**Background**

Cabinet shops sand their doors by hand, which is dusty, uneven and hard to staff. A small builder of automation cells wants to supply them with a movable sanding cell. A six-axis collaborative arm with an orbital sander stands on a cart and works on one door while the operator changes another. The builder makes the arm itself, so that it can repair it.

**Goals**

- Two doors of up to 610 × 1,219 mm, each sanded over its whole upper face.
- No setting up between door sizes.
- Loading on one side while the arm sands on the other.
- Arm: 12 kg at the flange, tool included, at 1,300 mm reach.
- Joint speeds: 120°/s at the two lowest joints, 180°/s at the others.
- Sanding force held steady at up to 50 N.
- If the power fails, the arm holds its load and takes no damage.

**Constraints**

- Footprint: 2.0 × 2.0 m at most, controls and handles included, arm parked.
- Mass: 700 kg at most; two people roll it over a smooth floor.
- Work surface 840 to 1,040 mm high.
- Supply: 208 V single phase, 60 A at most; air at 5.5 to 6.2 bar; the shop's 32 mm dust hose.
- Tool flange to ISO 9409-1-50-4-M6; loop-backed abrasives of 76 × 102 mm.
- Indoors, in wood dust, up to 30 °C. Arm sealed to IP54. Air that leaves the cell stays under 60 °C.
- An emergency stop at the front.
- 40 cells a year. It is a middle-priced product: cost counts, but a stopped line costs the customer more.
- The builder has a small machine and sheet-metal shop. These numbers can't pay for moulds or dies, and edges of pieces too large for its deburring bowl are broken by hand.

**Design reasoning**

## What the doors and the load ask

Three cases size the cell:

- **Full reach:** 12 × 9.81 × 1.3 = 153 N m at the shoulder, plus about 131 N m for the arm itself (estimate): 284 N m.
- **Power failure at speed:** the brakes stop the arm, and everything below it takes that torque.
- **Sanding:** 50 N down and perhaps 25 N of drag, on a door with nothing above its face.

## One arm between two doors

| Choice | Taken | Alternative | Why it loses |
|---|---|---|---|
| Arm's place | middle of the table | rear edge, doors side by side | far corner at √(610² + 1,359²) = 1,490 mm, beyond reach |
| Holding | vacuum through a porous skin | edge clamps | they stand in the pad's way and need setting |
| Reducer | strain wave | planetary with 3 arcmin of play | 1,300 × tan 0.05° = 1.1 mm of play at the tool |
| Joint housings | sand cast | die cast | 240 a year in three sizes can't pay for dies |

The riser lifts the arm's foot 180 mm over the table. With the pad on a 19 mm door, the wrist is then only 56 mm below the shoulder axis. Even in the table's corner, 1,061 mm out, the links stretch to 945 of their 1,194 mm.

Close in is harder. The elbow folds to 166°, so with the wrist pointing outward the pad's centre stays 304 mm from the arm's axis. The strip beside the riser needs the wrist turned inward.

## Holding any door

Each station has an 18 mm fibreboard skin, skimmed so that air passes, on a 25 mm plywood plate. Grooves of 10 × 8 mm, 90 mm apart, meet a 40 × 12 mm header. Air reaches the port from both sides through 960 mm², more than the 707 mm² of the hose tail's 30 mm bore. Twelve edge tabs rise 4.5 mm over the skin.

A 300 × 400 mm door needs 25 / 0.3 = 83 N, or 0.7 kPa. The uncovered skin leaks, so each station has its own 119 m³/h pump. Its valve vents that station alone, and the arm sands only while its vacuum switch is closed.

## Keeping arm loads out of the wood

The riser stands on a 15 mm steel plate. Four columns, 220 × 260 mm apart, carry it down to the floor beams. In the worst direction a 600 N m stop adds 600 × √(1/0.44² + 1/0.52²) = 1,786 N to one column. Deck and floor sheets are clamped at the columns and steady them sideways.

## Six joints in three sizes

| Axis | Need, N m | Rated / peak | Clutch slips at | Bearing's tilt limit |
|---|---|---|---|---|
| J1 | no gravity load | 288 / 459 | 600 | 580 |
| J2 | 284 | 288 / 459 | 600 | 580 |
| J3 | 120 | 128 / 204 | 270 | 156 |
| J4 to J6 | 28 | 40 / 70 | 80 | 64 |

The wrist figure puts the load's centre 100 mm beyond the flange: 12 × 9.81 × 0.238. Rated torque is the motor's, times the ratio, at 80 %: 3.0 × 120 × 0.8 = 288 N m. At 120°/s that motor turns at 2,400 rpm and induces 0.16 × 251 = 40 V of the 48 V.

A pin catches a star on the motor shaft when power fails. A rigid star would pass the whole shock to the gear, so it sits between friction facings and slips. At J1 and J2 the spring presses with 5,000 / (2 × 0.36 × 14.5) = 480 N. The gears bear 892, 369 and 143 N m for a moment.

The links are tubes. The forearm's plain length, 82 over 72 mm, sees up to 600,000 / 21,950 = 27 MPa in a J1 stop with the upper arm upright, and more with it leaning back. The coupling at its root, held by eight M4 screws, has still to be worked out for the worst pose.

## A sander that doesn't shake the wrist

The pad runs a 3 mm orbit at 10,000 rpm. Its 180 g pull with 0.18 × 0.0015 × 1,047² = 296 N, so the eccentric carries two balance weights. Four rubber posts stop the pad from turning. A 500 N force transducer above the sander closes the force loop.

## Materials and processes

| Pieces | Material | Process | What it asks of the shape |
|---|---|---|---|
| Posts, rails, beams, columns | aluminium 6063-T6 | sawn profile, drilled | screws meet webs and cores |
| Doors, panels | steel DC01 | laser cut, doors flanged, powder coated | edges broken by hand |
| Brackets, foot and riser plates | steel S235 | laser cut, brackets bent, zinc plated | flat outlines |
| Deck; floor | aluminium 5052; galvanised steel | laser cut | 2 mm sheet |
| Table skins, vacuum plates | MDF, plywood | routed | round inner corners |
| Riser, base, link tubes | aluminium 6061-T6 | turned from tube | round bodies |
| Housings, forearm root | aluminium A356 | sand cast on one core, milled | 2.5 mm stock on machined faces |
| Motor cases, end shields, output flanges | aluminium 6061-T6 | turned from bar | pilots on one axis |
| Motor shafts, pad spindle | steel C45 | turned, ground | seats open to the wheel |
| Brake stars | stainless 420 | laser cut, hardened, ground | flat |
| Caps, trim rings | resin | printed, painted | no draft |
| Sander holder, shroud, button boxes | PETG | printed | one flat side |

Gears, motors, bearings, pumps, inverters, controller, air motor, transducer and castors are bought.

## Leads inside, hoses outside

Power, bus and camera leads run through the hollow joints from board to board. The air tube and tool lead run in a 28 mm conduit outside, because the 8 mm air tube alone would fill the 9 mm bore of the wrist's cable tubes. The 32 mm dust hose hangs in straps.

Both limit the arm's turning. Over the elbow the conduit has 460 mm where the stations ask for about 450, and the hose 515 for 480.

## Pump heat

The cabinet sheds 6.5 kW into 1,300 m³/h, a rise of 15 K. Each pump can blow 25 m³/h at 186 °C. It ends in a duct, where cabinet air thins it; in a 30 °C shop that air can be at 45 °C. Beside a hatch with 36 louvres the duct would get 210 m³/h of it: (25 × 186 + 210 × 45) / 235 = 60 °C, with no margin. Each hatch therefore has 18, and the duct gets 650 × 210 / (210 + 220) = 317 m³/h: (25 × 186 + 317 × 45) / 342 = 55 °C.

## Building and servicing

1. Run in each joint module on the bench.
2. Build the underframe, then lower the 75 kg pumps in while the top is open.
3. Fit deck, rim, riser and stations.
4. Build the arm from the base outward, plug in its leads, then fit the caps.
5. Fit sander and controls, hang the doors, and close the rear and sides.

Hatches open beside the vacuum filters. The sander comes apart by screws, most of them driven from below.

## Check against the brief

| Target | Verdict |
|---|---|
| Whole face of a 610 × 1,219 door | far corners met; strip beside the riser to be tested for clearance and hose length |
| No setting up | to be tested: leakage round small doors |
| Load while sanding | independent holding met: a pump and a valve to each station; safety beside the operator missed. The flange can pass at 2.7 m/s, so a safety scanner at each station, with a safe signal of which one the arm is over, must stop the arm before it shares one with the operator. The scanners' places and fields, the arm's stopping distance and the source of that signal have to be worked out, and the safe speed tested |
| 12 kg at 1,300 mm | not shown with the load's centre at 1,300 mm: 284 of 288 N m at J2 and 120 of 128 at J3 leave too little for an estimate; missed with it 100 mm beyond a flange that points outward: J2 then needs about 297 N m and J3 about 133, both over their rated torque. Both need motors with longer stacks, rated a tenth above these figures because the arm's own weight is estimated; induced voltage, gear life and room under the caps must be worked out anew |
| Joint speeds | 41 V induced at most, of 48; to be tested under load. The 1,500 W controller can't feed every joint at full torque and speed at once |
| Steady 50 N | to be tested |
| Power failure | holding met, 600 against 297 N m; freedom from damage missed, by the bearing figures below |
| Footprint | met: 1,661 × 1,753 mm without the mains cord |
| Mass | met: about 550 kg, estimated; the pieces may add up to 625 kg, still under 700 |
| Rolled by two | to be tested; about 550 × 9.81 × 0.03 = 162 N |
| Surface height | met: 940 mm |
| 208 V, 60 A | met: 2 × 22 + 10 = 54 A |
| Air | sander's power at 5.5 bar to be tested; its motor is rated at 6.2 |
| Dust hose, flange, abrasives | met: cuff for 32 mm hose; four M6 on a 50 mm circle; pad of 76 × 102 mm |
| IP54 | to be tested |
| Outlet air | not shown: 55 °C by calculation in a 30 °C shop leaves only 5 K, and that only if the filter fans move 1,300 m³/h through hatches with 18 louvres; flow and temperature to be tested |
| Front stop | met: a two-contact button in the middle of the front rim rail |
| 40 a year without moulds or dies | not shown until the profiles are found as stock sections; if they aren't, posts, rails, beams and columns must be redrawn to sections that are |
| Cost | not costed; that has to be done, and the time for which a joint's repair stops the line measured |

The output bearings are the weakest link. A J2 stop tilts J1's bearing with 600 N m against 580. A J1 stop could tilt the elbow's with up to 600 × 664 / 1,300 = 306 N m at full reach, and with up to 600 when the upper arm stands upright, against 156. A J5 stop could tilt J6's with up to 80 against 64.

Softer clutch springs must keep every stop under these limits in any pose while J2 still holds its 297 N m, J3 its 133 and the wrist its 28, which is to be tested. J1 can't go on sharing J2's spring: its own must slip below 156 N m. The arm will run on further before it rests, and how far has to be worked out. The drives' torque passes no clutch: J1's peak of 459 N m could overload the elbow's bearing too, and a wrist joint's 70 the next one's, so their current limits must be lowered to suit. The model that follows has neither these springs and current limits nor the longer motors and safety scanners named in the table, and must have them all before its release.

design.py (build123d, millimetres) builds the pieces and their assembly, and ends with product, the parts list, where each made piece names the folder of its shop programs. Part 1 of 6:

FILE: design.py
"""Cabinet-door sanding cell: a six-axis collaborative arm with an orbital sander, on a cart with a vacuum table."""

import math
from collections import defaultdict, namedtuple
from dataclasses import dataclass
from functools import cache

from build123d import *


# ---------------------------------------------------------------- fits and threads
SLIP, SPIGOT_SLIP = 0.04, 0.1  # clearance of a pilot and of a large spigot, off the shaft
BOND, FLAT_PLAY = 0.06, 0.15  # play of a bonded seat, and across the flats in it
TIGHT = 0.008  # interference of a bearing ring; its seat is ground or fine bored to 0.004
LEAD, BELL_MOUTH = 0.5, 2  # lead-in chamfer, and the one over which leads leave a bore
EDGE_BREAK = 0.25  # on the cut edges of sheets, rails and beams, which a hand meets
STOCK, CAST_FILLET, CORE_WASH = 2.5, 2.5, 0.05  # castings: stock on machined faces, radius of inside corners, and what a core is made under size for its wash
AIR_THREAD, PIPE_THREAD = 9.7, 42  # ISO 7 R 1/8, and G 1 1/4
CLINCH = {3: (4.2, 6.3, 1.5), 4: (5.4, 7.9, 2)}  # clinch nuts: hole, across, high
CLINCH_HOLE = CLINCH[4][0]
PITCH = {2: 0.4, 2.5: 0.45, 3: 0.5, 4: 0.7, 5: 0.8, 6: 1, 8: 1.25, AIR_THREAD: 0.907, 10: 1.5, 12: 1.75, 20: 1.5, 25: 1.5, PIPE_THREAD: 2.309, 50: 1.5}
CLEAR = {2.5: 2.9, 3: 3.4, 4: 4.5, 5: 5.5, 6: 6.6, 8: 9, 10: 11}
CAP_HEAD = {2.5: (4.5, 2), 3: (5.5, 2.5), 4: (7, 3), 5: (8.5, 4), 6: (10, 5), 8: (13, 6), 10: (16, 8)}  # ISO 4762: across, key
BUTTON_HEAD = {3: (5.7, 2), 4: (7.6, 2.5), 5: (9.5, 3), 6: (10.5, 4), 8: (14, 5)}  # ISO 7380: across, key
SUNK_HEAD, SUNK_KEY = 2.24, {3: 2, 4: 2.5, 5: 3, 6: 4}  # ISO 10642
SET_KEY = {2: 0.9, 4: 2}  # ISO 4026
SUNK_BELOW = 0.25  # countersunk heads lie this far under the surface
BEARINGS = {"6805": (25, 37, 7, 28.8), "6803": (17, 26, 5, 19.9), "6001": (12, 28, 8, 17.1)}  # bore, outside, width, over the inner ring
SNAP, SNAP_WIDTH, SNAP_GROOVE, SNAP_DEPTH = 1, 1.75, 1.1, 0.4  # flat wire snap rings and their grooves
O_CORD, SEAL_SECTION, SEAL_WIDTH, SEAL_DEPTH, SEAL_RAMP = 2, 2.5, 3.6, 4, (0.6, 1.6)  # the joints' lip seals, their seats, and the 20 degree ramp that opens the lip
KEY_PIN, KEY_PIN_LENGTH, KEY_PIN_PROUD = 4, 8, 3  # the dowel that clocks each coupling
HUB_PIN, HUB_PIN_SEAT, HUB_PIN_PLAY = 4, 4.5, 0.1  # the dowel that clocks an output flange: pressed this deep into it, and loose in the gear's hub, which the pilot centres

# ---------------------------------------------------------------- the arm's skeleton
SHOULDER_HEIGHT, UPPER_ARM, FOREARM = 165, 636, 558
UPPER_OFFSET, FORE_OFFSET, WRIST, FLANGE_REACH = 181, 50, 106, 113
POSE = (1, -10, 124, -24, 90, 0)  # J1 to J6, from the arm stretched upright
LIMITS = (270, 180, 166, 180, 180, 270)
SPEEDS = (120, 120, 180, 180, 180, 180)

# A coupling: a cup over a spigot, held by a circle of radial screws under a rubber band.
Coupling = namedtuple("Coupling", "d neck seat bore band length screw screw_length count")
LARGE_PORT = Coupling(138, 136, 124, 108, 14, 14, 5, 12, 10)  # spigots and screws
ELBOW_PORT = Coupling(106, 104, 97, 84, 12, 12, 4, 10, 8)
ELBOW_OUTPUT = Coupling(114, 112, 102, 88, 11, 12, 4, 10, 8)
ROOT_PORT = Coupling(86, 84, 74, 60, 12, 12, 4, 10, 8)
WRIST_PORT = Coupling(82, 80, 73, 62, 9, 9, 3, 8, 8)

# What turns on a motor shaft, and the board that reads it; the three big joints share one set.
Kit = namedtuple("Kit", "name bearing tube tube_wall tube_seal tube_bush end flats rotor_seat plate solenoid solenoid_length stud pin pin_r star spoke clutch disc spring "
                        "ring ring_poles output_ring output_sensor_r board post post_r wire bush lead_angle power_plugs pole_pitches roof")
BIG_KIT = Kit("Arm", "6805", tube=16, tube_wall=1, tube_seal=22, tube_bush=(18, 10), end=23, flats=21, rotor_seat=30, plate=4,
              solenoid=14, solenoid_length=11, stud=6, pin=4, pin_r=29, star=2, spoke=(8, 3), clutch=35, disc=1.5, spring=3,
              ring=41, ring_poles=28, output_ring=28, output_sensor_r=13.25,
              board=82, post=3, post_r=37, wire=2.5, bush=6.5, lead_angle=90, power_plugs=(38, 16), pole_pitches=(11, 11), roof=3)
WRIST_KIT = Kit("Wrist", "6803", tube=10, tube_wall=0.5, tube_seal=14, tube_bush=(12, 7), end=15, flats=13.6, rotor_seat=20, plate=3,
                solenoid=11, solenoid_length=7, stud=4, pin=3, pin_r=21.5, star=1.5, spoke=(5, 2), clutch=25, disc=1, spring=2.5,
                ring=31, ring_poles=20, output_ring=18, output_sensor_r=8.75,
                board=62, post=2.5, post_r=27.5, wire=1.5, bush=4.5, lead_angle=120, power_plugs=(30, 7), pole_pitches=(5, 3), roof=2.5)
POST_ANGLES, SHIELD_ANGLES, BRAKE_ANGLE = (60, 180, 300), (30, 150, 240), 270
STUD_PLAY, STUD_RELIEF = 0.2, 1.5  # room round and under the tip of a standoff's stud
# Degrees round the board. The sockets lie flat: those for the cable tube open inward, the others outward.
SOCKETS = {"power port": 0, "bus port": -35, "motor": 90, "bus tube": 152, "power tube": 212, "brake": 262}
PLUG_INSET, PLUG_HEIGHT, BOARD, COUPLER = 3.5, 3.5, 1.6, (11, 7, 4)
RING_LUG, SOCKET_PEG = 14, 12.5  # from a 48 V wire's end to its screw, or to its socket's peg
STAR_SPOKES, STAR_GAP, LIP_SEAL, LEAD_NOTCH, HUB_PILOT = 4, 1, 3, 21, 2
FACING, FRICTION, CLUTCH_SHIM, CLUTCH_SQUEEZE = 0.5, 0.36, 0.5, 2  # the clutch's dry facings, its shim pack, and how far its spring is pressed
ENCODER, ENCODER_HUB, SET_SCREW_Z = 6, 2, 4.1  # heights of the encoder rings, over their seat
ENCODER_TRACK = 3.5  # width of the motor ring's magnet
CAP_WALL, TRIM_WIDTHS, LUG_DEPTH, LUG_WIDTH, CORD, CORD_GROOVE = 2.5, (3, 9), 12, 8, 2, 1.5
SPOT_FACE, SPOT_FACE_DEPTH = 4, 1.1  # in the slanted rim's lugs, so that drill and tap start square


@dataclass(eq=False)
class JointSize:
    """One size of joint. Its z runs from the housing's output end to the cap, its x toward the side port."""

    name: str
    d: float  # barrel
    wall: float
    centre: float  # height of the side port's axis
    top: float
    crown: float  # across the cap's rim
    crown_length: float
    disc: float  # across the cap's face
    rim: tuple  # the slanted rim lies this far under the top: at the port, opposite it
    blend: float
    shoulder: float  # from the axis to the port's shoulder
    port: Coupling
    output: Coupling
    gap: float  # width of the dark sealing ring
    track: float  # on which the joint's lip seal runs
    cap_r: float
    cap_angles: tuple
    cap_seat: float
    gear: int  # catalogue size of the strain wave gear
    ratio: int
    gear_z: float
    gear_d: float
    gear_flange: float
    nose_d: float
    nose_length: float
    hub_d: float
    spline_d: float
    pilot_d: float
    tilting: float  # what the output bearing may carry, N m
    gear_screws: tuple  # thread, length, circle, count
    head_z: float  # where their heads bear
    output_screws: tuple
    ledge: float
    ledge_d: float
    case_d: float
    stator_d: float
    rotor_d: float
    stack: float
    winding: float
    slip: float  # torque at which the brake's clutch slips, N m: twice what holds the payload, and under the gear's momentary limit
    kit: Kit
    board: str

    def __post_init__(self):
        self.journal, self.seat, self.width, self.inner_ring = BEARINGS[self.kit.bearing]
        self.race_top = self.gear_z + self.nose_length / 2
        self.gear_top = self.gear_z + self.nose_length + self.gear_flange
        self.cam_z = self.gear_top - self.gear_flange
        self.ledge_z = self.gear_top + self.kit.plate
        self.spring_z = self.gear_top + 3.5
        self.front_z = self.spring_z + 1
        self.floor_z = self.spring_z + self.width
        self.stator_z = self.floor_z + 1 + self.winding
        self.case_top = self.stator_z + self.stack + self.winding + 3
        self.lead_z = self.stator_z + self.stack + 2.5
        self.rear_z = self.case_top - 2
        self.rear_top = self.rear_z + self.width
        self.shield_top = self.case_top + self.kit.plate
        self.star_z = self.shield_top + self.kit.solenoid_length + STAR_GAP
        self.clutch_z = self.star_z - FACING - 2 * self.kit.disc - self.kit.spring - CLUTCH_SHIM
        self.encoder_z = self.star_z + self.kit.star + FACING + self.kit.disc + SNAP
        self.shaft_top = self.encoder_z + ENCODER_HUB
        self.board_z = self.encoder_z + ENCODER + 2
        self.cup_z = -self.gap - self.output.band
        self.seal_d = self.track + 2 * SEAL_SECTION


LARGE = JointSize(
    "Shoulder", d=146, wall=4.5, centre=85, top=173, crown=136, crown_length=60, disc=118, rim=(13, 52), blend=4.5, shoulder=78, port=LARGE_PORT, output=LARGE_PORT,
    gap=4, track=135, cap_r=61, cap_angles=(45, 135, 225, 315), cap_seat=5,
    gear=32, ratio=120, gear_z=6, gear_d=138, gear_flange=12, nose_d=113, nose_length=45, hub_d=106, spline_d=81, pilot_d=90, tilting=580,
    gear_screws=(6, 65, 125, 12), head_z=15, output_screws=(8, 25, 70, 8), ledge=14, ledge_d=110,
    case_d=100, stator_d=85, rotor_d=52, stack=27, winding=6, slip=5.0, kit=BIG_KIT, board="Arm drive board")
MEDIUM = JointSize(
    "Elbow", d=118, wall=4.5, centre=70, top=144, crown=106, crown_length=60, disc=84, rim=(15, 56), blend=7, shoulder=68, port=ELBOW_PORT, output=ELBOW_OUTPUT,
    gap=3, track=106, cap_r=46.5, cap_angles=(45, 135, 225, 315), cap_seat=6,
    gear=25, ratio=100, gear_z=5, gear_d=107, gear_flange=10, nose_d=86, nose_length=36, hub_d=73, spline_d=62, pilot_d=67, tilting=156,
    gear_screws=(5, 25, 96, 8), head_z=41, output_screws=(6, 20, 54, 8), ledge=11, ledge_d=84,
    case_d=82, stator_d=69, rotor_d=42, stack=21, winding=5, slip=2.7, kit=BIG_KIT, board="Elbow drive board")
SMALL = JointSize(
    "Wrist", d=88, wall=4, centre=48, top=109, crown=81, crown_length=54, disc=62, rim=(14, 53), blend=2.8, shoulder=47, port=WRIST_PORT, output=WRIST_PORT,
    gap=2, track=78, cap_r=35.5, cap_angles=(60, 180, 300), cap_seat=9,
    gear=17, ratio=100, gear_z=3, gear_d=79, gear_flange=8, nose_d=63, nose_length=29, hub_d=50, spline_d=43, pilot_d=48, tilting=64,
    gear_screws=(4, 20, 71, 6), head_z=32, output_screws=(4, 14, 36, 6), ledge=9, ledge_d=62,
    case_d=61, stator_d=50, rotor_d=30, stack=14, winding=4, slip=0.8, kit=WRIST_KIT, board="Wrist drive board")
SIZES = (LARGE, LARGE, MEDIUM, SMALL, SMALL, SMALL)

# ---------------------------------------------------------------- base and links
BASE_D, BASE_RIM, BASE_CIRCLE, BASE_POCKET, BASE_BORE, BASE_SOCKET_Z, BASE_FLAT = 200, 16, 176, 30, 130, 34, 80
BASE_TOP = SHOULDER_HEIGHT - LARGE.centre + LARGE.cup_z
PLUG_OUTLET = (40, 0, 48)  # of the arm cable's plug, from the base's flat
UPPER_LENGTH, UPPER_BORE, FLARE, FLARE_R = UPPER_ARM - LARGE.shoulder - MEDIUM.shoulder, 90, 135, 450
ROOT_REACH, ROOT_RISE = 62, UPPER_OFFSET - FORE_OFFSET - MEDIUM.centre + MEDIUM.cup_z
# Sections of the forearm root, fanned about its throat: degrees, gap to the throat, diameter, wall at the throat, wall at the back.
ROOT_ROWS = [(0, 5, 114, 13, 13), (15, 5, 113, 8, 7), (30, 5, 108, 6, 5), (45, 5, 100, 6, 5), (60, 4.5, 93, 6, 5), (75, 4, 88, 8, 7), (90, 4, 86, 13, 13)]
FORE_LENGTH, FORE_BORE, FORE_TAPER = FOREARM - ROOT_REACH - SMALL.shoulder, 72, 44
UPPER_CLAMPS, UPPER_STRAP, FORE_CLAMPS, FORE_STRAP, STRAP_WIDTH = (266, 532), 378, (119, 440), 283, 22  # from the link's first axis
CONDUIT, CONDUIT_STANDOFF, CLAMP_WALL, EYE_WIDTH, CONDUIT_CUFF = 28, 34, 6, 14, (36, 16)
EYE_SCREW, CONDUIT_FITTING = 24, (25, 15, 10, 36)  # an eye's pinch screw, from its middle; the riser's fitting: thread, stem, the conduit's stop, length
RIB_PITCH, RIB_ROOT, RIB_CREST, UPPER_BOW = 7, 30, 33, 10  # the conduit's ribs, and how far it bows out along the upper arm
LOCK_ANGLE, LOCK_SCREWS, INSERT = 275, (-5, 5), (5, 4)  # the two set screws in the front of a clamp, and their heat-set inserts

# ---------------------------------------------------------------- end module and camera (z from the J6 housing's end)
END_BOTTOM, END_WEB, END_BORE, LIGHT_HEIGHT, LIGHT_BORE = -44, -4, 64, 8, 80
FLANGE_Z, END_LEDGE_Z, END_BOARD_D, END_BOARD_R, END_CIRCLE = SMALL.centre - FLANGE_REACH, -50.5, 55, 23, 72
END_SPACER = (2.7, 5, 2)  # bore, outside and length; three hold the end board's tracks clear of the flange's ledge
END_FLOOR_Z, END_BOARD_Z = END_LEDGE_Z - 3, END_LEDGE_Z + END_SPACER[2]
THERMAL_PAD = (20, 20, 6)  # as sold; it leads the 24 V regulator's heat into the flange
FLANGE_D, FLANGE_CIRCLE, FLANGE_RECESS = 63, 50, 31.5  # ISO 9409-1-50-4-M6
TOOL_SOCKETS, TOOL_SOCKET_Z, TOOL_SOCKET_PITCH, END_BOARD_ANGLES, LAMP_ANGLES = (215, 272), -20, 0.75, (-18, 102, 258), range(0, 360, 60)
TRANSDUCER_SOCKET = 72  # behind the end module
END_PORTS = (*TOOL_SOCKETS, TRANSDUCER_SOCKET)
CAMERA_X, CAMERA_DEPTH, CAMERA_WIDTH, CAMERA_TOP, CAMERA_BOTTOM, CAMERA_WALL = 74, 52, 66, 2, -104, 2.5
CAMERA_SCREWS, CAMERA_LEAD_Z, CAMERA_BUTTONS, CAMERA_BOSS_Y, LENS_PLATE = (-12, -36), -24, (-20, -39), 27, 4
CAMERA_SEAM_X, CAMERA_SEAM_Z, CAMERA_SEAM = 60, -50, 0.6
TOOL_PLUG_END = SMALL.d / 2 + 16
MODULE_SCREWS, LIGHT_LEAD_X = [(9, 18, 0), (-9, -18, 0)], -14.8

# ---------------------------------------------------------------- sander (z from the tool flange)
ADAPTER_D, ADAPTER_LENGTH, ADAPTER_WEB, HOLDER_TOP = 80, 14, 7, -50
TRANSDUCER_CIRCLE, TRANSDUCER_PILOT, TRANSDUCER_BASE, TRANSDUCER_LEAD_Z = 66, (25, 2), 8, -22
HOLDER_X, HOLDER_Y, HOLDER_BOTTOM, SHROUD_STEP, SHROUD_ROOF = 112, 84, -104, -115, -107
DUST_Z, DUST_X, DUST_SPIGOT, INLET_Z, INLET_X, INLET_D, INLET_END = -67, -39, 30, -86, 80, 34, 124
CUFF_BORE, SKIRT, LIMITER = 29.2, 2, (8, 12)
MANIFOLD_D, MANIFOLD_X, INLET_SCREW_R, INLET_SEAT, PORT_RING = 30, 35, 10, 31, 7
MOTOR_D, MOTOR_LENGTH, MOTOR_FLANGE, MOTOR_THREAD, MOTOR_STUB = 48, 48, (76, 5), 8, 7
MOTOR_Z = HOLDER_TOP - MOTOR_LENGTH
ORBIT, ECCENTRIC_TOP, ECCENTRIC_BOTTOM, ECCENTRIC_D, HUB = 1.5, -99, -129, 47, 35
PAD_BEARING, PAD_BEARING_Z, PAD_SPACER, PAD_FLATS, PAD_WASHER = "6001", -126.5, 4, 10, (15, 1.2)
LOWER_WEIGHT, UPPER_WEIGHT = 9.7, 4.5  # heights that balance the 180 g which orbit
PAD_X, PAD_Y, PLATEN_Z, PLATEN, PAD, ABRASIVE = 102, 76, -133, 3, 12, 12  # 3 x 4 inch abrasives
PAD_PLATE, PAD_HOOKS = 1.5, 2  # within the pad's thickness: the plate that it is moulded on, and its hook face
PAD_SCREWS, PAD_SCREW_WAY = [(x, y) for x in (-24, 24) for y in (-22, 22)], 6.5
PAD_POSTS, POST_END = [(x, y) for x in (-32, 32) for y in (-19, 19)], 6
DUST_HOLES = [(-30, 0), (30, 0), (-14, -19), (14, -19), (-14, 19), (14, 19)]
SHROUD_SCREWS = [(x, y) for x in (-49, 49) for y in (-35, 35)]

# ---------------------------------------------------------------- cart
HALF, TABLE_Z, BAR, POST_R = 813, 940, 40, 80
SPAN, RAIL_LINE, INSIDE = HALF - POST_R, HALF - BAR / 2, HALF - BAR
CASTOR, FOOT_PLATE, POST_CAP = 78, 12, 6
SILL_Z, MID_Z, RIM_Z = CASTOR + FOOT_PLATE, 764, 857
FLOOR_Z, DECK_Z, BED_Z, RIM_TOP = SILL_Z + 2 * BAR, MID_Z + BAR, RIM_Z + BAR, RIM_Z + 2 * BAR
POST_CORES, CASTOR_AT, BRACKET_LEG, BRACKET_HOLE, BRACKET = [(66, 14), (14, 66)], (18, 18), 50, 30, 3
BEAM_Y, COLUMN_X, SHEET, PANEL = (-560, -130, 130, 560), 110, 2, 1.5
TABLE_BEAM_Y = (-660, *BEAM_Y[1:3], 660)  # the outer ones take the beds' screws, which are set in sealant
COLUMNS = [(x, y) for x in (-COLUMN_X, COLUMN_X) for y in BEAM_Y[1:3]]
SKIN_HALF, SKIN, VACUUM_PLATE, SEAM = 750, 18, 25, 0.25
RISER_PLATE, RISER_TOP, RISER_BORE, RISER_PORT_Z = (260, 300, 15), TABLE_Z + 180, 150, TABLE_Z + 32
RISER_Z = BED_Z + RISER_PLATE[2]
RISER_PORTS = {"dust": (90, 36), "arm": (58, 30)}  # degrees, diameter
CONDUIT_ANGLE, CONDUIT_Z = 100, RISER_TOP - 40  # the conduit leaves high up, and its slack hangs behind the riser
SKIN_SCREWS = [(x, s * y) for x, y in [(41, 202), (41, 533), (140, 738), (615, 738), (738, 612), (738, 140), (376, 378), (205, 42), (533, 42)] for s in (-1, 1)]
GROOVES_X, GROOVES_Y, GROOVE, GROOVE_DEPTH, VACUUM_PORT = range(160, 701, 90), (-704, 704), 10, 8, (430, 0)
HEADER = (GROOVES_X[-1] - GROOVES_X[0] + GROOVE, 40, 12)  # the channel from the port to the grooves: 960 mm2 both ways, against the hose's 1134
GASKET_X, GASKET_SIZE, GASKET, GASKET_DEPTH = 432, (582, 1446), 6, 4  # out to the edge tabs
BED_SCREWS = [(x, y) for x in (295, 655) for y in TABLE_BEAM_Y[::3]]
DECK_PORTS = {140: [(0, 0)], 60: [(-VACUUM_PORT[0], 0), VACUUM_PORT, (0, -700), (0, 700)]}
TABS, TAB, TAB_SCREWS = (200, 400, 600), (74, 46, 6), (-25, 25)
DECK_SCREWS, PANEL_SCREWS, FLOOR_SCREW_X = (-130, 130), (-650, -200, 200, 650), 730
DOOR_X, DOOR_WIDTH, DOOR_Z, DOOR_HEIGHT, DOOR_FLANGE, DOOR_NOTCH = 376.5, 709, 175, 586, 25, 16
NOTCH_Z = DOOR_Z + DOOR_HEIGHT - DOOR_NOTCH / 2
LATCH_X, LATCH_Z, LATCH_CUTOUT, LATCH_STROKE, BOLT_DEPTH = (-162, 162), 697, (30, 78), 10, 8.5
PIVOT, DOOR_SWING = 7, 105.7  # each door turns on two hidden pivots, this far from its face and its outer edge, until it meets the corner post
HINGE_SCREWS, HINGE_SLANT, HINGE_PLATE, HINGE_PIN = (30, 50), 19, 2.5, 6
LEAF_LENGTH, LEAF_WALL, LEAF_STUDS, LEAF_STUD_Y = 50, 3, (-15, 15), 18
LEAF_Z = (DOOR_Z + LEAF_LENGTH / 2, MID_Z - (DOOR_Z - FLOOR_Z) - 0.5 - LEAF_LENGTH / 2)
CATCH_X, CATCH_SCREWS = 290, (-28, 28)  # the magnetic catch, from the door's middle toward its free edge
STAY_X, STAY_STUD, EYE = 40, (115, 735), 13  # the check rope, from the door's middle toward its pivots
DOOR_STUD, PANEL_STUD, SHEET_STUD = (250, 260), (-80, 720), (60, -420)  # earth studs
BOX_Z, BOX_HEIGHT, BOX_BASE, BOX_LID, BOX_FACE, BOX_X, BOX_WIDTH, STOP_BOX_WIDTH, BUTTON_PITCH = 884, 70, 16, 36, 4, 98, 120, 74, 33
STICK_X, STICK_Z, STICK_STOP, SENSOR_X = 364, 668, (0, 36, 24), 655
PUMP_X, PUMP_FEET, MOUNT, PUMP_INLET, FILTER_PORT, VALVE_TAIL = 470, 150, 30, (0, -120, 330), (0, -85, 50), (0, 50, 140)
PUMP_EXHAUST, RELIEF_PORT, SWITCH_PORT, RELIEF_THREAD = (100, 55, 300), (0, 85, 50), (30, 0, 55), 26.4  # G 3/4
PUMP_Y = (BEAM_Y[2] + BEAM_Y[3]) / 2
CONTROLLER_AT, CONTROLLER, CONTROLLER_FEET = (400, -400), (420, 220, 330), [(x, y) for x in (-222, 222) for y in (-80, 80)]
GEAR_PLATE_AT, GEAR_PLATE, DIN_AT, INVERTERS_AT, PLATE_STUD = (-340, -300), (480, 470, 60), (0, 390), ((-100, 150), (70, 150)), (-215, 250)
# The switch box stands round that plate, and is measured from the plate's foot
SWITCH_BOX, SWITCH_BOX_Y, SWITCH_BOX_WALL, COVER_LUG, ENTRY_PLATE, BOX_EARTH = 520, (-200, 12), 1.5, 14, (480, 140, -70), (-70, 290)
BOX_FAN, BOX_FAN_AT, BOX_GRILLE_AT, AIR_AT = 124, (-105, 110), (-105, 400), (-95, 130)
FAN_Y, FAN_Z, FAN = 400, 530, 292  # fans at the front of the side panels
HATCH_AT, HATCH, HATCH_RIM, HATCH_WALL = (250, 570), (400, 340), 20, 3  # a louvred hatch behind each fan, beside that side's vacuum filter
HATCH_SCREWS, HATCH_PIN = [(s * 170, t * (HATCH[1] + HATCH_RIM) / 2) for s in (-1, 1) for t in (-1, 1)], (HATCH[0] / 2 + 4, 0, 2 * HATCH_WALL + 1)
ISOLATOR_AT, ISOLATOR, ISOLATOR_SCREWS = (-660, 660), (90, 130, 100), [(0, -73), (0, 73)]  # the main switch in the rear panel
DIFFUSER_RISE, DIFFUSER_HEAD, DIFFUSER_BEND = 108, (200, 280), 60  # a pump's exhaust ends in the mouth of a duct, where the cooling air thins it
DUCT_D, DUCT_LENGTH, DUCT_FLANGE, DUCT_CIRCLE, DUCT_SLOT, DUCT_PITCH = 250, 230, (290, 1), 272, 8, 12
DUCTS_AT = [(PUMP_EXHAUST[0] + s * PUMP_X, FLOOR_Z + SHEET + MOUNT + PUMP_EXHAUST[2] + DIFFUSER_RISE) for s in (-1, 1)]
HOSE_BORE, HOSE_D, HOSE_SEAT, TAIL_LENGTH = 38, 46, 25, 35  # the suction hoses
MAINS_CORD, GLAND, GLAND_STEM, GLAND_LENGTH = 28, 50, 12, 40  # H07RN-F 3G25, in glands M50 x 1.5
INLETS = {"mains": (ISOLATOR_AT[0], 260, GLAND + 0.5), "air": (-90, 260, 20), "dust": (120, 260, 40)}  # along the rear panel, height, hole

UP, DOWN, FRONT, BACK = (0, 0, 1), (0, 0, -1), (0, -1, 0), (0, 1, 0)
ON, UNDER = (Align.CENTER, Align.CENTER, Align.MIN), (Align.CENTER, Align.CENTER, Align.MAX)


# ================================================================ features
# A drilled hole: its mouth, the way the drill goes, its size, "tap" or "ream", the width of its countersink, and its pitch if that is fine.
Drilling = namedtuple("Drilling", "at way d depth kind sink fine", defaults=("", 0, 0))
# A groove about z: the diameters at its mouth and its floor, the height of its lower flank, and its width.
Groove = namedtuple("Groove", "mouth floor z width")


def polar(r, angle, z=0):
    return (r * math.cos(math.radians(angle)), r * math.sin(math.radians(angle)), z)


def spaced(count):
    """Even angles that straddle the x axis."""
    return [(k + 0.5) * 360 / count for k in range(count)]


def circle(d, count, z):
    return [polar(d / 2, a, z) for a in spaced(count)]


def tapped(spots, way, thread, depth):
    return [Drilling(at, way, thread, depth, "tap") for at in spots]


def through(spots, way, thread, depth, sunk=0):
    return [Drilling(at, way, CLEAR[thread], depth + 0.5, "", sunk and sunk * thread + 2 * SUNK_BELOW) for at in spots]


def drill(holes):
    """Cuts drilled, tapped and countersunk holes into the part that is being built."""
    kinds = defaultdict(list)
    for hole in holes:
        kinds[hole[2:]].append(Plane(hole.at, z_dir=hole.way))
    for (d, depth, kind, sink, fine), mouths in kinds.items():
        pitch = fine or PITCH[d] if kind == "tap" else 0
        core, deep = d - pitch, depth + 2 * pitch
        mouth = [(0, -0.2), (sink / 2 + 0.2, -0.2), (d / 2, (sink - d) / 2)] if sink else [(0, 0), (d / 2, 0)]
        runout = [(core / 2, depth), (core / 2, deep)] if kind == "tap" else []
        tool = Solid.revolve(half_section([*mouth, (d / 2, depth), *runout, (0, deep + 0.3 * core)]).face(), 360, Axis.Z)
        with Locations(*mouths):
            add(tool, rotation=(0, 0, 45), mode=Mode.SUBTRACT)


def corners(profile):
    """A turned profile of (r, z, chamfer, radius of the arc that leads there), with its chamfers worked out: (r, z, radius)."""
    points = []
    for before, (r, z, *more), after in zip([profile[-1], *profile], profile, [*profile[1:], profile[0]]):
        edge, radius = (*more, 0, 0)[:2]
        for other in (before, after) if edge else ():
            share = edge / math.dist((r, z), other[:2])
            points.append((r + (other[0] - r) * share, z + (other[1] - z) * share, 0))
        if not edge:
            points.append((r, z, radius))
    return points


def half_section(profile):
    """The sketch of a turned profile, to revolve about z."""
    points = corners(profile)
    with BuildSketch(Plane.XZ) as sketch:
        with BuildLine():
            for (r0, z0, _), (r1, z1, radius) in zip(points, [*points[1:], points[0]]):
                RadiusArc((r0, z0), (r1, z1), radius) if radius else Line((r0, z0), (r1, z1))
        make_face()
    return sketch.sketch


def ring(bore, d, low, high, edge=0):
    return [(bore / 2, low, edge if bore else 0), (d / 2, low, edge), (d / 2, high, edge), (bore / 2, high, edge if bore else 0)]


def snap_groove(d, z, inside=False):
    return Groove(d, d + 2 * SNAP_DEPTH * (1 if inside else -1), z, SNAP_GROOVE)


def recess(grooves):
    """Cuts grooves into the part that is being built."""
    for mouth, floor, z, width in grooves:
        add(Solid.revolve(half_section(ring(*sorted((2 * mouth - floor, floor)), z, z + width)).face(), 360, Axis.Z), mode=Mode.SUBTRACT)


def end_faces(part, axis):
    first, *_, last = part.faces().filter_by(axis).sort_by(axis)
    return first, last


def rod(d, start, way, length, mode=Mode.ADD):
    with Locations(Plane(start, z_dir=way)):
        Cylinder(d / 2, length, align=ON, mode=mode)


def block(low, high, mode=Mode.ADD):
    with Locations(low):
        Box(*(b - a for a, b in zip(low, high)), align=Align.MIN, mode=mode)


def rounded(plane, width, height, radius, at=(0, 0)):
    with BuildSketch(plane) as sketch:
        with Locations(at):
            RectangleRounded(width, height, radius)
    return sketch.sketch


def level(z):
    return Plane.XY.offset(z)


def coupling_spots(c, shoulder, r):
    """Where a coupling's screws cross radius r, and the way they point; the plane lies on the shoulder and looks along the spigot."""
    out = lambda a, radius: shoulder.from_local_coords(polar(radius, a, c.band / 2 - 0.15))
    return [(tuple(out(a, r)), tuple(out(a, 0) - out(a, 1))) for a in spaced(c.count)]


def key_spot(c, r):
    """Where a coupling's dowel crosses radius r: on the x axis, between two screws."""
    return (r, 0, c.band / 2)


def spigot_holes(c, shoulder):
    wall = (c.seat - c.bore) / 2
    return [*[Drilling(at, way, c.screw, wall + 2 * PITCH[c.screw], "tap") for at, way in coupling_spots(c, shoulder, c.seat / 2)],
            Drilling(tuple(shoulder.from_local_coords(key_spot(c, c.seat / 2))), tuple(-shoulder.x_dir), KEY_PIN, wall + 1.5, "ream")]


def key_slot_length(c):
    """From the rim to the middle of the slot's round end, which stays clear of the dowel."""
    return c.band / 2 + 0.3


def key_slot(c, shoulder):
    """Cuts the slot for the dowel into a cup's rim."""
    with BuildSketch(Plane(shoulder.from_local_coords((c.seat / 2 - 0.5, 0, 0)), x_dir=shoulder.z_dir, z_dir=shoulder.x_dir)) as slot:
        SlotCenterToCenter(2 * key_slot_length(c), KEY_PIN + SPIGOT_SLIP)
    extrude(slot.sketch, c.d - c.seat, mode=Mode.SUBTRACT)


def cup_holes(c, shoulder):
    return [through([at], way, c.screw, (c.neck - c.seat) / 2, SUNK_HEAD)[0] for at, way in coupling_spots(c, shoulder, c.neck / 2)]


def spigot(c, shoulder):
    r = (c.seat - SPIGOT_SLIP) / 2
    revolve(shoulder * half_section([(0, 0), (r, 0), (r, c.length, LEAD), (0, c.length)]), Axis(shoulder.origin, shoulder.z_dir))


# ================================================================ joint housings and caps
def barrel_section(j, wall=0, low=0, past=0):
    """Half the barrel's outline: straight, then drawn in toward the crown."""
    r, top = j.d / 2 - wall, j.top - wall + past
    with BuildSketch(Plane.XZ.rotated((0, 0, 180))) as sketch:
        with BuildLine():
            Polyline((j.crown / 2 - wall, top), (0, top), (0, low), (r, low), (r, j.top - j.crown_length))
            TangentArc((r, j.top - j.crown_length), (j.crown / 2 - wall, top), tangent=(0, 1))
        make_face()
    return sketch.sketch


def rim_plane(j, lift=(0, 0)):
    """The slanted plane on which the housing ends; lifted by the trim ring's widths, the one on which the cap begins."""
    near, far = (j.top - under + up for under, up in zip(j.rim, lift))
    return Plane((0, 0, (near + far) / 2), x_dir=(j.d, 0, near - far), z_dir=(far - near, 0, j.d))


def port_plane(j):
    return Plane((j.shoulder, 0, j.centre), x_dir=UP, z_dir=(1, 0, 0))


def cap_spots(j):
    """Where the cap's screws cross the housing's rim."""
    rim = rim_plane(j)
    return [polar(j.cap_r, a, rim.origin.Z + polar(j.cap_r, a)[0] * rim.x_dir.Z / rim.x_dir.X) for a in j.cap_angles]


def spot_faces(j):
    return [(x, y, z - SPOT_FACE_DEPTH) for x, y, z in cap_spots(j)]


def leave_lugs(j):
    """Takes the lugs for the cap's screws out of a room."""
    for angle, (_, _, z) in zip(j.cap_angles, cap_spots(j)):
        plane = Plane((0, 0, z - LUG_DEPTH), x_dir=polar(1, angle))
        extrude(rounded(plane, 20, LUG_WIDTH, LUG_WIDTH / 2 - 0.5, (j.cap_r - LUG_WIDTH / 2 + 10, 0)), j.top, mode=Mode.SUBTRACT)


@cache
def housing_skin(j):
    """Barrel and side port, blended, with their ends left long."""
    with BuildPart() as skin:
        revolve(barrel_section(j, low=-10), Axis.Z)
        with BuildSketch(Plane((0, 0, j.centre), x_dir=DOWN, z_dir=(1, 0, 0))):
            Circle(j.port.d / 2)
        extrude(amount=j.shoulder + 25)
        fillet(skin.edges().filter_by(GeomType.BSPLINE), j.blend)
    return skin.part


def housing_room(j, stock=0, past=1):
    """The hollow of a housing: gear chamber, motor chamber and port, with the gear's ledge between them."""
    ledge_top, inner = j.ledge_z + j.ledge, j.shoulder - 5
    with BuildPart() as port:
        rod(j.port.d - 2 * j.wall - 2, (0, 0, j.centre), (1, 0, 0), inner)
        block((-j.d, -j.d, j.ledge_z - STOCK), (j.d, j.d, ledge_top), Mode.SUBTRACT)
        fillet([edge for face in port.faces().filter_by(GeomType.PLANE) for edge in face.edges() if edge.center().X > 1], CAST_FILLET + 0.5)
    with BuildPart() as chamber:
        rod(j.gear_d - 2 * stock, (0, 0, -past), UP, j.ledge_z - stock + past)
        if stock:
            fillet(chamber.edges().sort_by(Axis.Z)[-1], CAST_FILLET)
    with BuildPart() as room:
        revolve(barrel_section(j, j.wall + CORE_WASH * bool(stock), ledge_top, j.wall), Axis.Z)
        fillet(room.edges().sort_by(Axis.Z)[0], CAST_FILLET)
        add(port.part)
        leave_lugs(j)
        start = max(inner - 4, j.gear_d / 2 + 2)  # leaves a wall behind the gear's seat
        rod(j.port.bore, (start, 0, j.centre), (1, 0, 0), j.shoulder - start + j.port.length + past)
        add(chamber.part)
        rod(j.ledge_d - 2 * stock, (0, 0, 0), UP, ledge_top + 1)
    return room.part


def housing_holes(j):
    thread, _, d, count = j.gear_screws
    return [*tapped(circle(d, count, j.ledge_z), UP, thread, j.ledge + 2 * PITCH[thread] + 0.5), *spigot_holes(j.port, port_plane(j)),
            *tapped(spot_faces(j), DOWN, 3, LUG_DEPTH - SPOT_FACE_DEPTH + 1.5)]


def notch_spot(j):
    """The middle of the notch in the ledge, which lets the motor's leads by as the module slides in"""
    return polar(j.case_d / 2 + 3 * j.kit.wire + 0.5 - LEAD_NOTCH / 2, j.kit.lead_angle, j.ledge_z)


def make_housing(j):
    with BuildPart() as part:
        add(housing_skin(j))
        split(bisect_by=Plane.XY)
        split(bisect_by=port_plane(j), keep=Keep.BOTTOM)
        split(bisect_by=rim_plane(j), keep=Keep.BOTTOM)
        spigot(j.port, port_plane(j))
        add(housing_room(j), mode=Mode.SUBTRACT)
        rod(j.seal_d, (0, 0, 0), UP, SEAL_DEPTH, Mode.SUBTRACT)
        Cone(j.seal_d / 2 + LEAD, j.seal_d / 2 - LEAD, 2 * LEAD, align=ON, mode=Mode.SUBTRACT)
        rod(LEAD_NOTCH, notch_spot(j), UP, j.ledge + 0.5, Mode.SUBTRACT)
        for at in spot_faces(j):
            rod(SPOT_FACE, at, UP, SPOT_FACE, Mode.SUBTRACT)
        drill(housing_holes(j))
    return part.part


def cover_room(j, wall):
    with BuildPart() as room:
        revolve(barrel_section(j, wall, past=CAP_WALL - j.kit.roof), Axis.Z)
        leave_lugs(j)
    return room.part


@cache
def make_cap_gasket(j):
    """A foam cord, drawn squeezed into the trim ring's groove; the cap's screws run through solid lugs."""
    with BuildPart() as part:
        revolve(barrel_section(j, 1), Axis.Z)
        revolve(barrel_section(j, 1 + CORD), Axis.Z, mode=Mode.SUBTRACT)
        split(bisect_by=rim_plane(j))
        split(bisect_by=rim_plane(j, (CORD_GROOVE, CORD_GROOVE)), keep=Keep.BOTTOM)
    return part.part


def make_trim_ring(j):
    with BuildPart() as part:
        revolve(barrel_section(j), Axis.Z)
        split(bisect_by=rim_plane(j))
        split(bisect_by=rim_plane(j, TRIM_WIDTHS), keep=Keep.BOTTOM)
        add(cover_room(j, j.wall), mode=Mode.SUBTRACT)
        add(make_cap_gasket(j), mode=Mode.SUBTRACT)
        drill(through([polar(j.cap_r, a, j.top) for a in j.cap_angles], DOWN, 3, j.crown_length))
    return part.part


def make_cap(j):
    with BuildPart() as part:
        revolve(barrel_section(j), Axis.Z)
        fillet(part.edges().sort_by(Axis.Z)[-1], 4)
        split(bisect_by=rim_plane(j, TRIM_WIDTHS))
        add(cover_room(j, CAP_WALL), mode=Mode.SUBTRACT)
        with Locations((0, 0, j.top)):
            Cone(j.disc / 2 - 1, j.disc / 2, 1, align=UNDER, mode=Mode.SUBTRACT)
        for angle in j.cap_angles:  # the screws' heads lie in notches of the rim
            extrude(rounded(Plane((0, 0, j.top - j.cap_seat), x_dir=polar(1, angle)), 16, 6.2, 3, (j.cap_r + 4.9, 0)), j.cap_seat, mode=Mode.SUBTRACT)
        drill(through([polar(j.cap_r, a, j.top) for a in j.cap_angles], DOWN, 3, j.crown_length))
    return part.part


def make_band(c):
    with BuildPart() as part:
        revolve(half_section(ring(c.neck, c.d, 0, c.band)), Axis.Z)
    return part.part


def seal_ring_profile(j):
    """The dark ring in the joint's gap. It keeps chips from the lip seal behind it."""
    return ring(j.output.neck + 0.1, j.d - 2, -j.gap, -0.2)


def make_seal_ring(j):
    with BuildPart() as part:
        revolve(half_section(seal_ring_profile(j)), Axis.Z)
    return part.part


# ================================================================ inside a joint
def flange_floor(j):
    return j.cup_z + j.output.length + 0.3


def make_joint_seal(j):
    """Pressed into the housing, where it stands still. Its lip faces the dust, and is drawn free, 0.2 into the track."""
    r, track, low = (j.seal_d + SLIP) / 2, j.track / 2, SEAL_DEPTH - SEAL_WIDTH
    with BuildPart() as part:
        revolve(half_section([(track - 0.2, low + 0.6), (track + 0.4, low + 0.6), (track + 1.1, SEAL_DEPTH - 1), (r - 1, SEAL_DEPTH - 1), (r - 1, low), (r, low),
                              (r, SEAL_DEPTH, 0.3), (track + 0.5, SEAL_DEPTH), (track + 0.5, SEAL_DEPTH - 1), (track - 0.2, low + 1)]), Axis.Z)
    return part.part


def output_head(j):
    """The end of an output flange that lies in the housing: the seal's polished, hard anodised track, and the recess that pilots it on the gear's hub."""
    rim, top, step, (rise, ramp) = j.track / 2, j.gear_z + HUB_PILOT, -0.4 if j.output.neck >= j.seal_d else 0, SEAL_RAMP
    return [(j.output.neck / 2, step), (rim, step), (rim, top - ramp), (rim - rise, top), (j.hub_d / 2, top, 0.3), (j.hub_d / 2, j.gear_z), (j.kit.tube / 2, j.gear_z, LEAD)]


def output_flange_profile(j):
    c = j.output
    return [(j.kit.tube / 2, flange_floor(j), BELL_MOUTH), (c.seat / 2, flange_floor(j)), (c.seat / 2, j.cup_z, LEAD), (c.neck / 2, j.cup_z), *output_head(j)]


def output_spots(j, z):
    return circle(*j.output_screws[2:], z)


def dowel_spot(j, z):
    return (j.output_screws[2] / 2, 0, z)


def output_flange_holes(j):
    web = j.gear_z - flange_floor(j)
    return [*through(output_spots(j, j.gear_z), DOWN, j.output_screws[0], web), Drilling(dowel_spot(j, j.gear_z), DOWN, HUB_PIN, web + 1, "ream"),
            *cup_holes(j.output, level(j.cup_z))]


def make_output_flange(j):
    with BuildPart() as part:
        revolve(half_section(output_flange_profile(j)), Axis.Z)
        key_slot(j.output, level(j.cup_z))
        drill(output_flange_holes(j))
    return part.part


def motor_case_profile(j):
    lip, seat, stator = j.seat / 2 - 2, j.seat / 2, (j.stator_d + BOND) / 2
    flange, pilot = j.gear_d / 2 - 0.3, (j.ledge_d - SPIGOT_SLIP) / 2
    return [(lip, j.gear_top + 2), (j.pilot_d / 2, j.gear_top + 2), (j.pilot_d / 2, j.gear_top, 0.3), (flange, j.gear_top, 0.3), (flange, j.ledge_z, LEAD),
            (pilot, j.ledge_z), (pilot, j.ledge_z + 5), (j.case_d / 2, j.ledge_z + 5 + pilot - j.case_d / 2), (j.case_d / 2, j.case_top, 0.3),
            (stator, j.case_top, 0.3), (stator, j.stator_z), (stator - 1.5, j.stator_z), (stator - 1.5, j.floor_z), (seat, j.floor_z, LEAD),
            (seat, j.spring_z), (lip, j.spring_z)]


def shield_spots(j, z):
    return [polar((j.stator_d + j.case_d) / 4, a, z) for a in SHIELD_ANGLES]


def motor_case_holes(j):
    """Where the standoffs stand over the case's rim, it is relieved, so that their studs can't bottom on it."""
    thread, _, d, count = j.gear_screws
    reliefs = [Drilling(at, DOWN, j.kit.post + STUD_PLAY, STUD_RELIEF) for at in post_spots(j.kit, j.case_top) if j.kit.post_r > j.stator_d / 2]
    return [*through(circle(d, count, j.gear_top), UP, thread, j.kit.plate), *tapped(shield_spots(j, j.case_top), DOWN, j.kit.post, 8), *reliefs,
            Drilling(polar(j.case_d / 2, j.kit.lead_angle, j.lead_z), polar(-1, j.kit.lead_angle), j.kit.bush, (j.case_d - j.stator_d) / 2 + 1)]


def make_motor_case(j):
    with BuildPart() as part:
        revolve(half_section(motor_case_profile(j)), Axis.Z)
        drill(motor_case_holes(j))
    return part.part


def end_shield_profile(j):
    lip, seat, boss, pilot, low, high = j.seat / 2 - 2, j.seat / 2, j.seat / 2 + 2.5, j.stator_d / 2, j.rear_z - 2.5, j.rear_top + 1.5
    return [(lip, j.rear_top), (seat, j.rear_top), (seat, low, 0.3), (boss, low, LEAD), (boss, j.rear_z), (pilot, j.rear_z, 0.3), (pilot, j.case_top),
            (j.case_d / 2, j.case_top, 0.3), (j.case_d / 2, j.shield_top, 0.3), (boss, j.shield_top), (boss, high, LEAD), (lip, high)]


def shield_groove(j):
    """The rear bearing locates the shaft both ways: each of its rings lies between a shoulder and a snap ring. The front one floats on a wave spring."""
    return snap_groove(j.seat, j.rear_z - SNAP_GROOVE, inside=True)


def post_spots(kit, z):
    return [polar(kit.post_r, a, z) for a in POST_ANGLES]


def end_shield_holes(j):
    k = j.kit
    return [*through(shield_spots(j, j.shield_top), DOWN, k.post, k.plate), *tapped(post_spots(k, j.shield_top), DOWN, k.post, k.plate + 3),
            *tapped([polar(k.pin_r, BRAKE_ANGLE, j.shield_top)], DOWN, k.stud, k.plate + 4)]


def make_end_shield(j):
    with BuildPart() as part:
        revolve(half_section(end_shield_profile(j)), Axis.Z)
        recess([shield_groove(j)])
        drill(end_shield_holes(j))
    return part.part


def motor_shaft_profile(j, stock=0):
    k = j.kit
    bore, end, journal, shoulder, seat = k.tube / 2 + 0.5, (k.end - SLIP) / 2, (j.journal + TIGHT) / 2 + stock, j.inner_ring / 2 - 0.2, (k.rotor_seat - BOND) / 2
    front_top, land, bush, bush_z = j.front_z + j.width, (j.journal - SLIP) / 2, k.tube_bush[0] / 2, j.shaft_top - k.tube_bush[1]
    return [(bore, j.cam_z), (end, j.cam_z, 0.3), (end, j.gear_top), (journal, j.gear_top, 0.3), (journal, front_top), (shoulder, front_top),
            (shoulder, j.stator_z - 2), (seat + 1.5, j.stator_z - 2), (seat + 1.5, j.stator_z), (seat, j.stator_z), (seat, j.stator_z + j.stack),
            (shoulder, j.stator_z + j.stack + 1), (shoulder, j.rear_z), (journal, j.rear_z), (journal, j.rear_top + 0.2), (land, j.rear_top + 0.9),
            (land, j.clutch_z, 0.3), (end, j.clutch_z), (end, j.shaft_top, 0.3), (bush, j.shaft_top, 0.3), (bush, bush_z), (bore, bush_z)]


def shaft_grooves(j):
    """For the snap rings over the rear bearing and over the clutch."""
    return [snap_groove(j.journal, j.rear_top), snap_groove(j.kit.end, j.encoder_z - SNAP_GROOVE)]


def shaft_flats(j):
    """From, to and across, for the flats that drive the wave generator (retaining compound fills their play) and the clutch discs."""
    return (j.cam_z, j.gear_top, j.kit.flats - FLAT_PLAY), (j.clutch_z, j.shaft_top, j.kit.flats - SLIP)


def make_motor_shaft(j):
    with BuildPart() as part:
        revolve(half_section(motor_shaft_profile(j)), Axis.Z)
        recess(shaft_grooves(j))
        for low, high, across in shaft_flats(j):
            with Locations(*[(0, side * (across / 2 + 2), low) for side in (-1, 1)]):
                Box(j.journal, 4, high - low, align=ON, mode=Mode.SUBTRACT)
    return part.part


def flatted_hole(kit, z, play=0):
    with BuildSketch(level(z)) as sketch:
        Circle((kit.end + play) / 2)
        Rectangle(2 * kit.end, kit.flats + play, mode=Mode.INTERSECT)
    return sketch.sketch


def make_brake_star(kit):
    """Loose on the shaft, its ground faces between two friction facings: caught by the pin at speed, it stops, and the shaft slips to rest in it."""
    root, tip = kit.spoke
    with BuildPart() as part:
        with BuildSketch() as star:
            Circle(kit.clutch / 2)
            with PolarLocations(kit.clutch / 2 - 2, STAR_SPOKES, 180 / STAR_SPOKES):
                length = kit.pin_r + 4 - kit.clutch / 2
                Polygon((0, -root / 2), (length, -tip / 2), (length, tip / 2), (0, root / 2), align=None)
            fillet([v for v in star.vertices() if math.hypot(v.X, v.Y) < kit.pin_r], 2)
            Circle(kit.end / 2 + 0.1, mode=Mode.SUBTRACT)
        extrude(amount=kit.star)
    return part.part


def make_clutch_disc(kit):
    with BuildPart() as part:
        rod(kit.clutch, (0, 0, 0), UP, kit.disc)
        extrude(flatted_hole(kit, 0, 0.1), kit.disc, mode=Mode.SUBTRACT)
    return part.part


def make_clutch_facing(kit):
    return make_washer(kit.end + 0.5, kit.clutch - 0.5, FACING)


def make_clutch_shim(kit):
    """Picked on the bench until the star slips at its torque: each 0.1 adds 5 %, and 0.1 to 0.9 cover the facings' range of friction."""
    return make_washer(kit.end, kit.clutch - 5, CLUTCH_SHIM)


def clutch_force(j):
    """Two dry facings on ground steel, at their mean radius."""
    return 1000 * j.slip / (2 * FRICTION * (j.kit.end + j.kit.clutch) / 4)


def make_clutch_spring(kit):
    with BuildPart() as part:
        revolve(half_section(ring(kit.end + 0.5, kit.clutch - 1, 0, kit.spring)), Axis.Z)
    return part.part


def make_snap_ring(groove):
    with BuildPart() as part:
        revolve(half_section(ring(*snap_ring_sizes(groove), 0, SNAP)), Axis.Z)
        block((-1.5, 0, 0), (1.5, groove.floor, SNAP), Mode.SUBTRACT)
    return part.part


def snap_ring_sizes(groove):
    return sorted((groove.floor, groove.floor + math.copysign(2 * SNAP_WIDTH, groove.mouth - groove.floor)))


def make_o_ring(bore):
    with BuildPart() as part:
        Torus((bore + O_CORD) / 2, O_CORD / 2)
    return part.part


def cable_tube_ends(j):
    return j.gear_z, j.encoder_z + ENCODER


def make_cable_tube(j):
    """Bonded into the gear's hub, sealed in the wave generator, and borne at its top by a bush in the motor shaft."""
    with BuildPart() as part:
        revolve(half_section(ring(j.kit.tube - 2 * j.kit.tube_wall, j.kit.tube - BOND, *cable_tube_ends(j))), Axis.Z)
    return part.part

def make_tube_bush(kit):
    d, length = kit.tube_bush
    with BuildPart() as part:
        revolve(half_section(ring(kit.tube, d + SLIP, -length, 0, 0.3)), Axis.Z)
    return part.part


def make_tube_seal(kit):
    """Its lip is drawn free, 0.2 into the tube."""
    lip, r = kit.tube / 2 - 0.2, kit.tube_seal / 2
    with BuildPart() as part:
        revolve(half_section([(lip + 0.8, -LIP_SEAL), (r, -LIP_SEAL), (r, 0), (lip + 0.8, 0), (lip, -1.5), (lip, -2.2)]), Axis.Z)
    return part.part


def power_holes(kit):
    """Under the big board's screw terminals (the port's plus and minus, then the tube's), or for the peg of the small board's outlet: place and diameter."""
    if kit is not BIG_KIT:
        return [(Vector(polar(kit.power_plugs[1] + SOCKET_PEG, SOCKETS["power tube"])), 3)]
    rows = zip((SOCKETS["power port"], SOCKETS["power tube"]), (kit.power_plugs[0] - RING_LUG, kit.power_plugs[1] + RING_LUG), kit.pole_pitches)
    return [(Vector(polar(r, angle)) + polar(side * pitch / 2, angle + 90), d) for angle, r, pitch in rows for side, d in ((1, 4.3), (-1, 3.2))]


def make_drive_board(kit):
    with BuildPart() as part:
        with BuildSketch():
            Circle(kit.board / 2)
            Circle(kit.tube / 2 + 1, mode=Mode.SUBTRACT)
            with Locations(*post_spots(kit, 0)):
                Circle(kit.post / 2 + 0.1, mode=Mode.SUBTRACT)
            for at, d in power_holes(kit):
                with Locations(at):
                    Circle(d / 2, mode=Mode.SUBTRACT)
        extrude(amount=BOARD)
    return part.part


def raceway(j, r):
    """The vee in which the crossed rollers run, from below upward."""
    middle, roller = (j.gear_z + j.race_top) / 2, j.nose_length / 12
    return [(r, middle - roller), (r + roller, middle), (r, middle + roller)]


def make_gear_case(j, keep):
    """The gear's fixed part, cut where the output bearing's outer ring meets the circular spline."""
    thread, _, d, count = j.gear_screws
    race, teeth, rim, pilot, low = j.hub_d / 2 + 0.05, j.spline_d / 2 + 0.1, (j.gear_d - SLIP) / 2, (j.pilot_d - SLIP) / 2, j.gear_z + HUB_PILOT + 0.5
    with BuildPart() as part:
        revolve(half_section([(race, low), (j.nose_d / 2, low, LEAD), (j.nose_d / 2, j.head_z), (rim, j.head_z, LEAD), (rim, j.gear_top, LEAD), (pilot, j.gear_top),
                              (pilot, j.gear_top + 1.5, 0.3), (teeth, j.gear_top + 1.5), (teeth, j.cam_z), (race, j.cam_z), *raceway(j, race)[::-1]]), Axis.Z)
        drill(through(circle(d, count, j.head_z), UP, thread, j.gear_top - j.head_z))
        split(bisect_by=level(j.race_top), keep=keep)
    return part.part


def roller_ring_holes(j):
    return tapped(output_spots(j, j.gear_z), UP, j.output_screws[0], j.nose_length / 2 - 1)


def make_roller_inner_ring(j):
    bore, r = j.kit.tube / 2, (j.hub_d - SLIP) / 2
    with BuildPart() as part:
        revolve(half_section([(bore, j.gear_z, LEAD), (r, j.gear_z, LEAD), *raceway(j, r), (r, j.race_top - 1), (bore, j.race_top - 1)]), Axis.Z)
        drill([*roller_ring_holes(j), Drilling(dowel_spot(j, j.gear_z), UP, HUB_PIN + HUB_PIN_PLAY, 6)])
    return part.part


def make_flexspline(j):
    bore, r, low = j.kit.tube / 2 + 2, j.spline_d / 2, j.race_top - 1
    with BuildPart() as part:
        revolve(half_section([(bore, low), (r / 2, low), (r / 2, low + 2), (r, low + 2, LEAD), (r, j.gear_top), (r - 1, j.gear_top), (r - 1, low + 3), (bore, low + 3)]), Axis.Z)
    return part.part


def make_wave_generator(j):
    with BuildPart() as part:
        revolve(half_section(ring(0, j.spline_d - 2.2, j.cam_z, j.gear_top - 0.5, LEAD)), Axis.Z)
        revolve(half_section(ring(j.kit.tube_seal, j.kit.tube_seal + 6, j.cam_z - LIP_SEAL, j.cam_z)), Axis.Z)  # neck for the lip seal
        extrude(flatted_hole(j.kit, j.cam_z), j.gear_flange, mode=Mode.SUBTRACT)
    return part.part


def make_stator(j):
    bore, r, top = j.rotor_d / 2 + 0.5, j.stator_d / 2, j.stator_z + j.stack
    with BuildPart() as part:
        revolve(half_section(ring(2 * bore, 2 * r, j.stator_z, top, LEAD)), Axis.Z)
        revolve(half_section(ring(2 * bore + 2, 2 * r - 5, j.stator_z - j.winding, top + j.winding, 1.5)), Axis.Z)
    return part.part


def make_rotor(j):
    with BuildPart() as part:
        revolve(half_section(ring(j.kit.rotor_seat, j.rotor_d, j.stator_z, j.stator_z + j.stack, LEAD)), Axis.Z)
    return part.part


def make_bearing_ring(number, inner):
    bore, d, width, over = BEARINGS[number]
    with BuildPart() as part:
        revolve(half_section(ring(bore, over, 0, width, 0.3) if inner else ring(over + 0.4, d, 0, width, 0.3)), Axis.Z)
        play = 0.02 * inner  # the ball track
        revolve(half_section(ring(over - 0.8 - 2 * play, over + 1, 0.35 * width - play, 0.65 * width + play)), Axis.Z, mode=Mode.SUBTRACT if inner else Mode.ADD)
    return part.part


def make_wave_spring(kit):
    d = BEARINGS[kit.bearing][1]
    with BuildPart() as part:
        revolve(half_section(ring(d - 5, d - 0.8, 0, 1)), Axis.Z)
    return part.part


def brake_stroke(kit):
    return kit.star + STAR_GAP


def make_solenoid(kit):
    with BuildPart() as part:
        revolve(half_section([(0, -kit.stud), (kit.stud / 2, -kit.stud), (kit.stud / 2, 0), (kit.solenoid / 2, 0), (kit.solenoid / 2, kit.solenoid_length, LEAD), (0, kit.solenoid_length)]), Axis.Z)
        rod(kit.pin + 2.1, (0, 0, 1), UP, brake_stroke(kit) + 1.5, Mode.SUBTRACT)
        rod(kit.pin + 0.1, (0, 0, 1), UP, kit.solenoid_length, Mode.SUBTRACT)
    return part.part


def make_brake_pin(kit):
    """Drawn pulled in, as it is under power; without it, its spring pushes it between the star's spokes."""
    with BuildPart() as part:
        rod(kit.pin + 2, (0, 0, 1), UP, 1.5)
        revolve(half_section(ring(0, kit.pin, 1, kit.solenoid_length, 0.3)), Axis.Z)
    return part.part


def make_lead_bush(kit):
    with BuildPart() as part:
        revolve(half_section(ring(kit.bush - 1, kit.bush - 0.1, -5.3, 0, 0.15)), Axis.Z)
    return part.part


def make_motor_encoder(kit):
    with BuildPart() as part:
        revolve(half_section(ring(kit.end, kit.ring, 0, ENCODER, 0.3)), Axis.Z)
        rod(kit.ring - 2 * ENCODER_TRACK, (0, 0, ENCODER_HUB), UP, ENCODER, Mode.SUBTRACT)
        rod(2.2, (0, 0, SET_SCREW_Z), (1, 0, 0), kit.ring, Mode.SUBTRACT)  # the key's way to the output ring's set screw
    return part.part
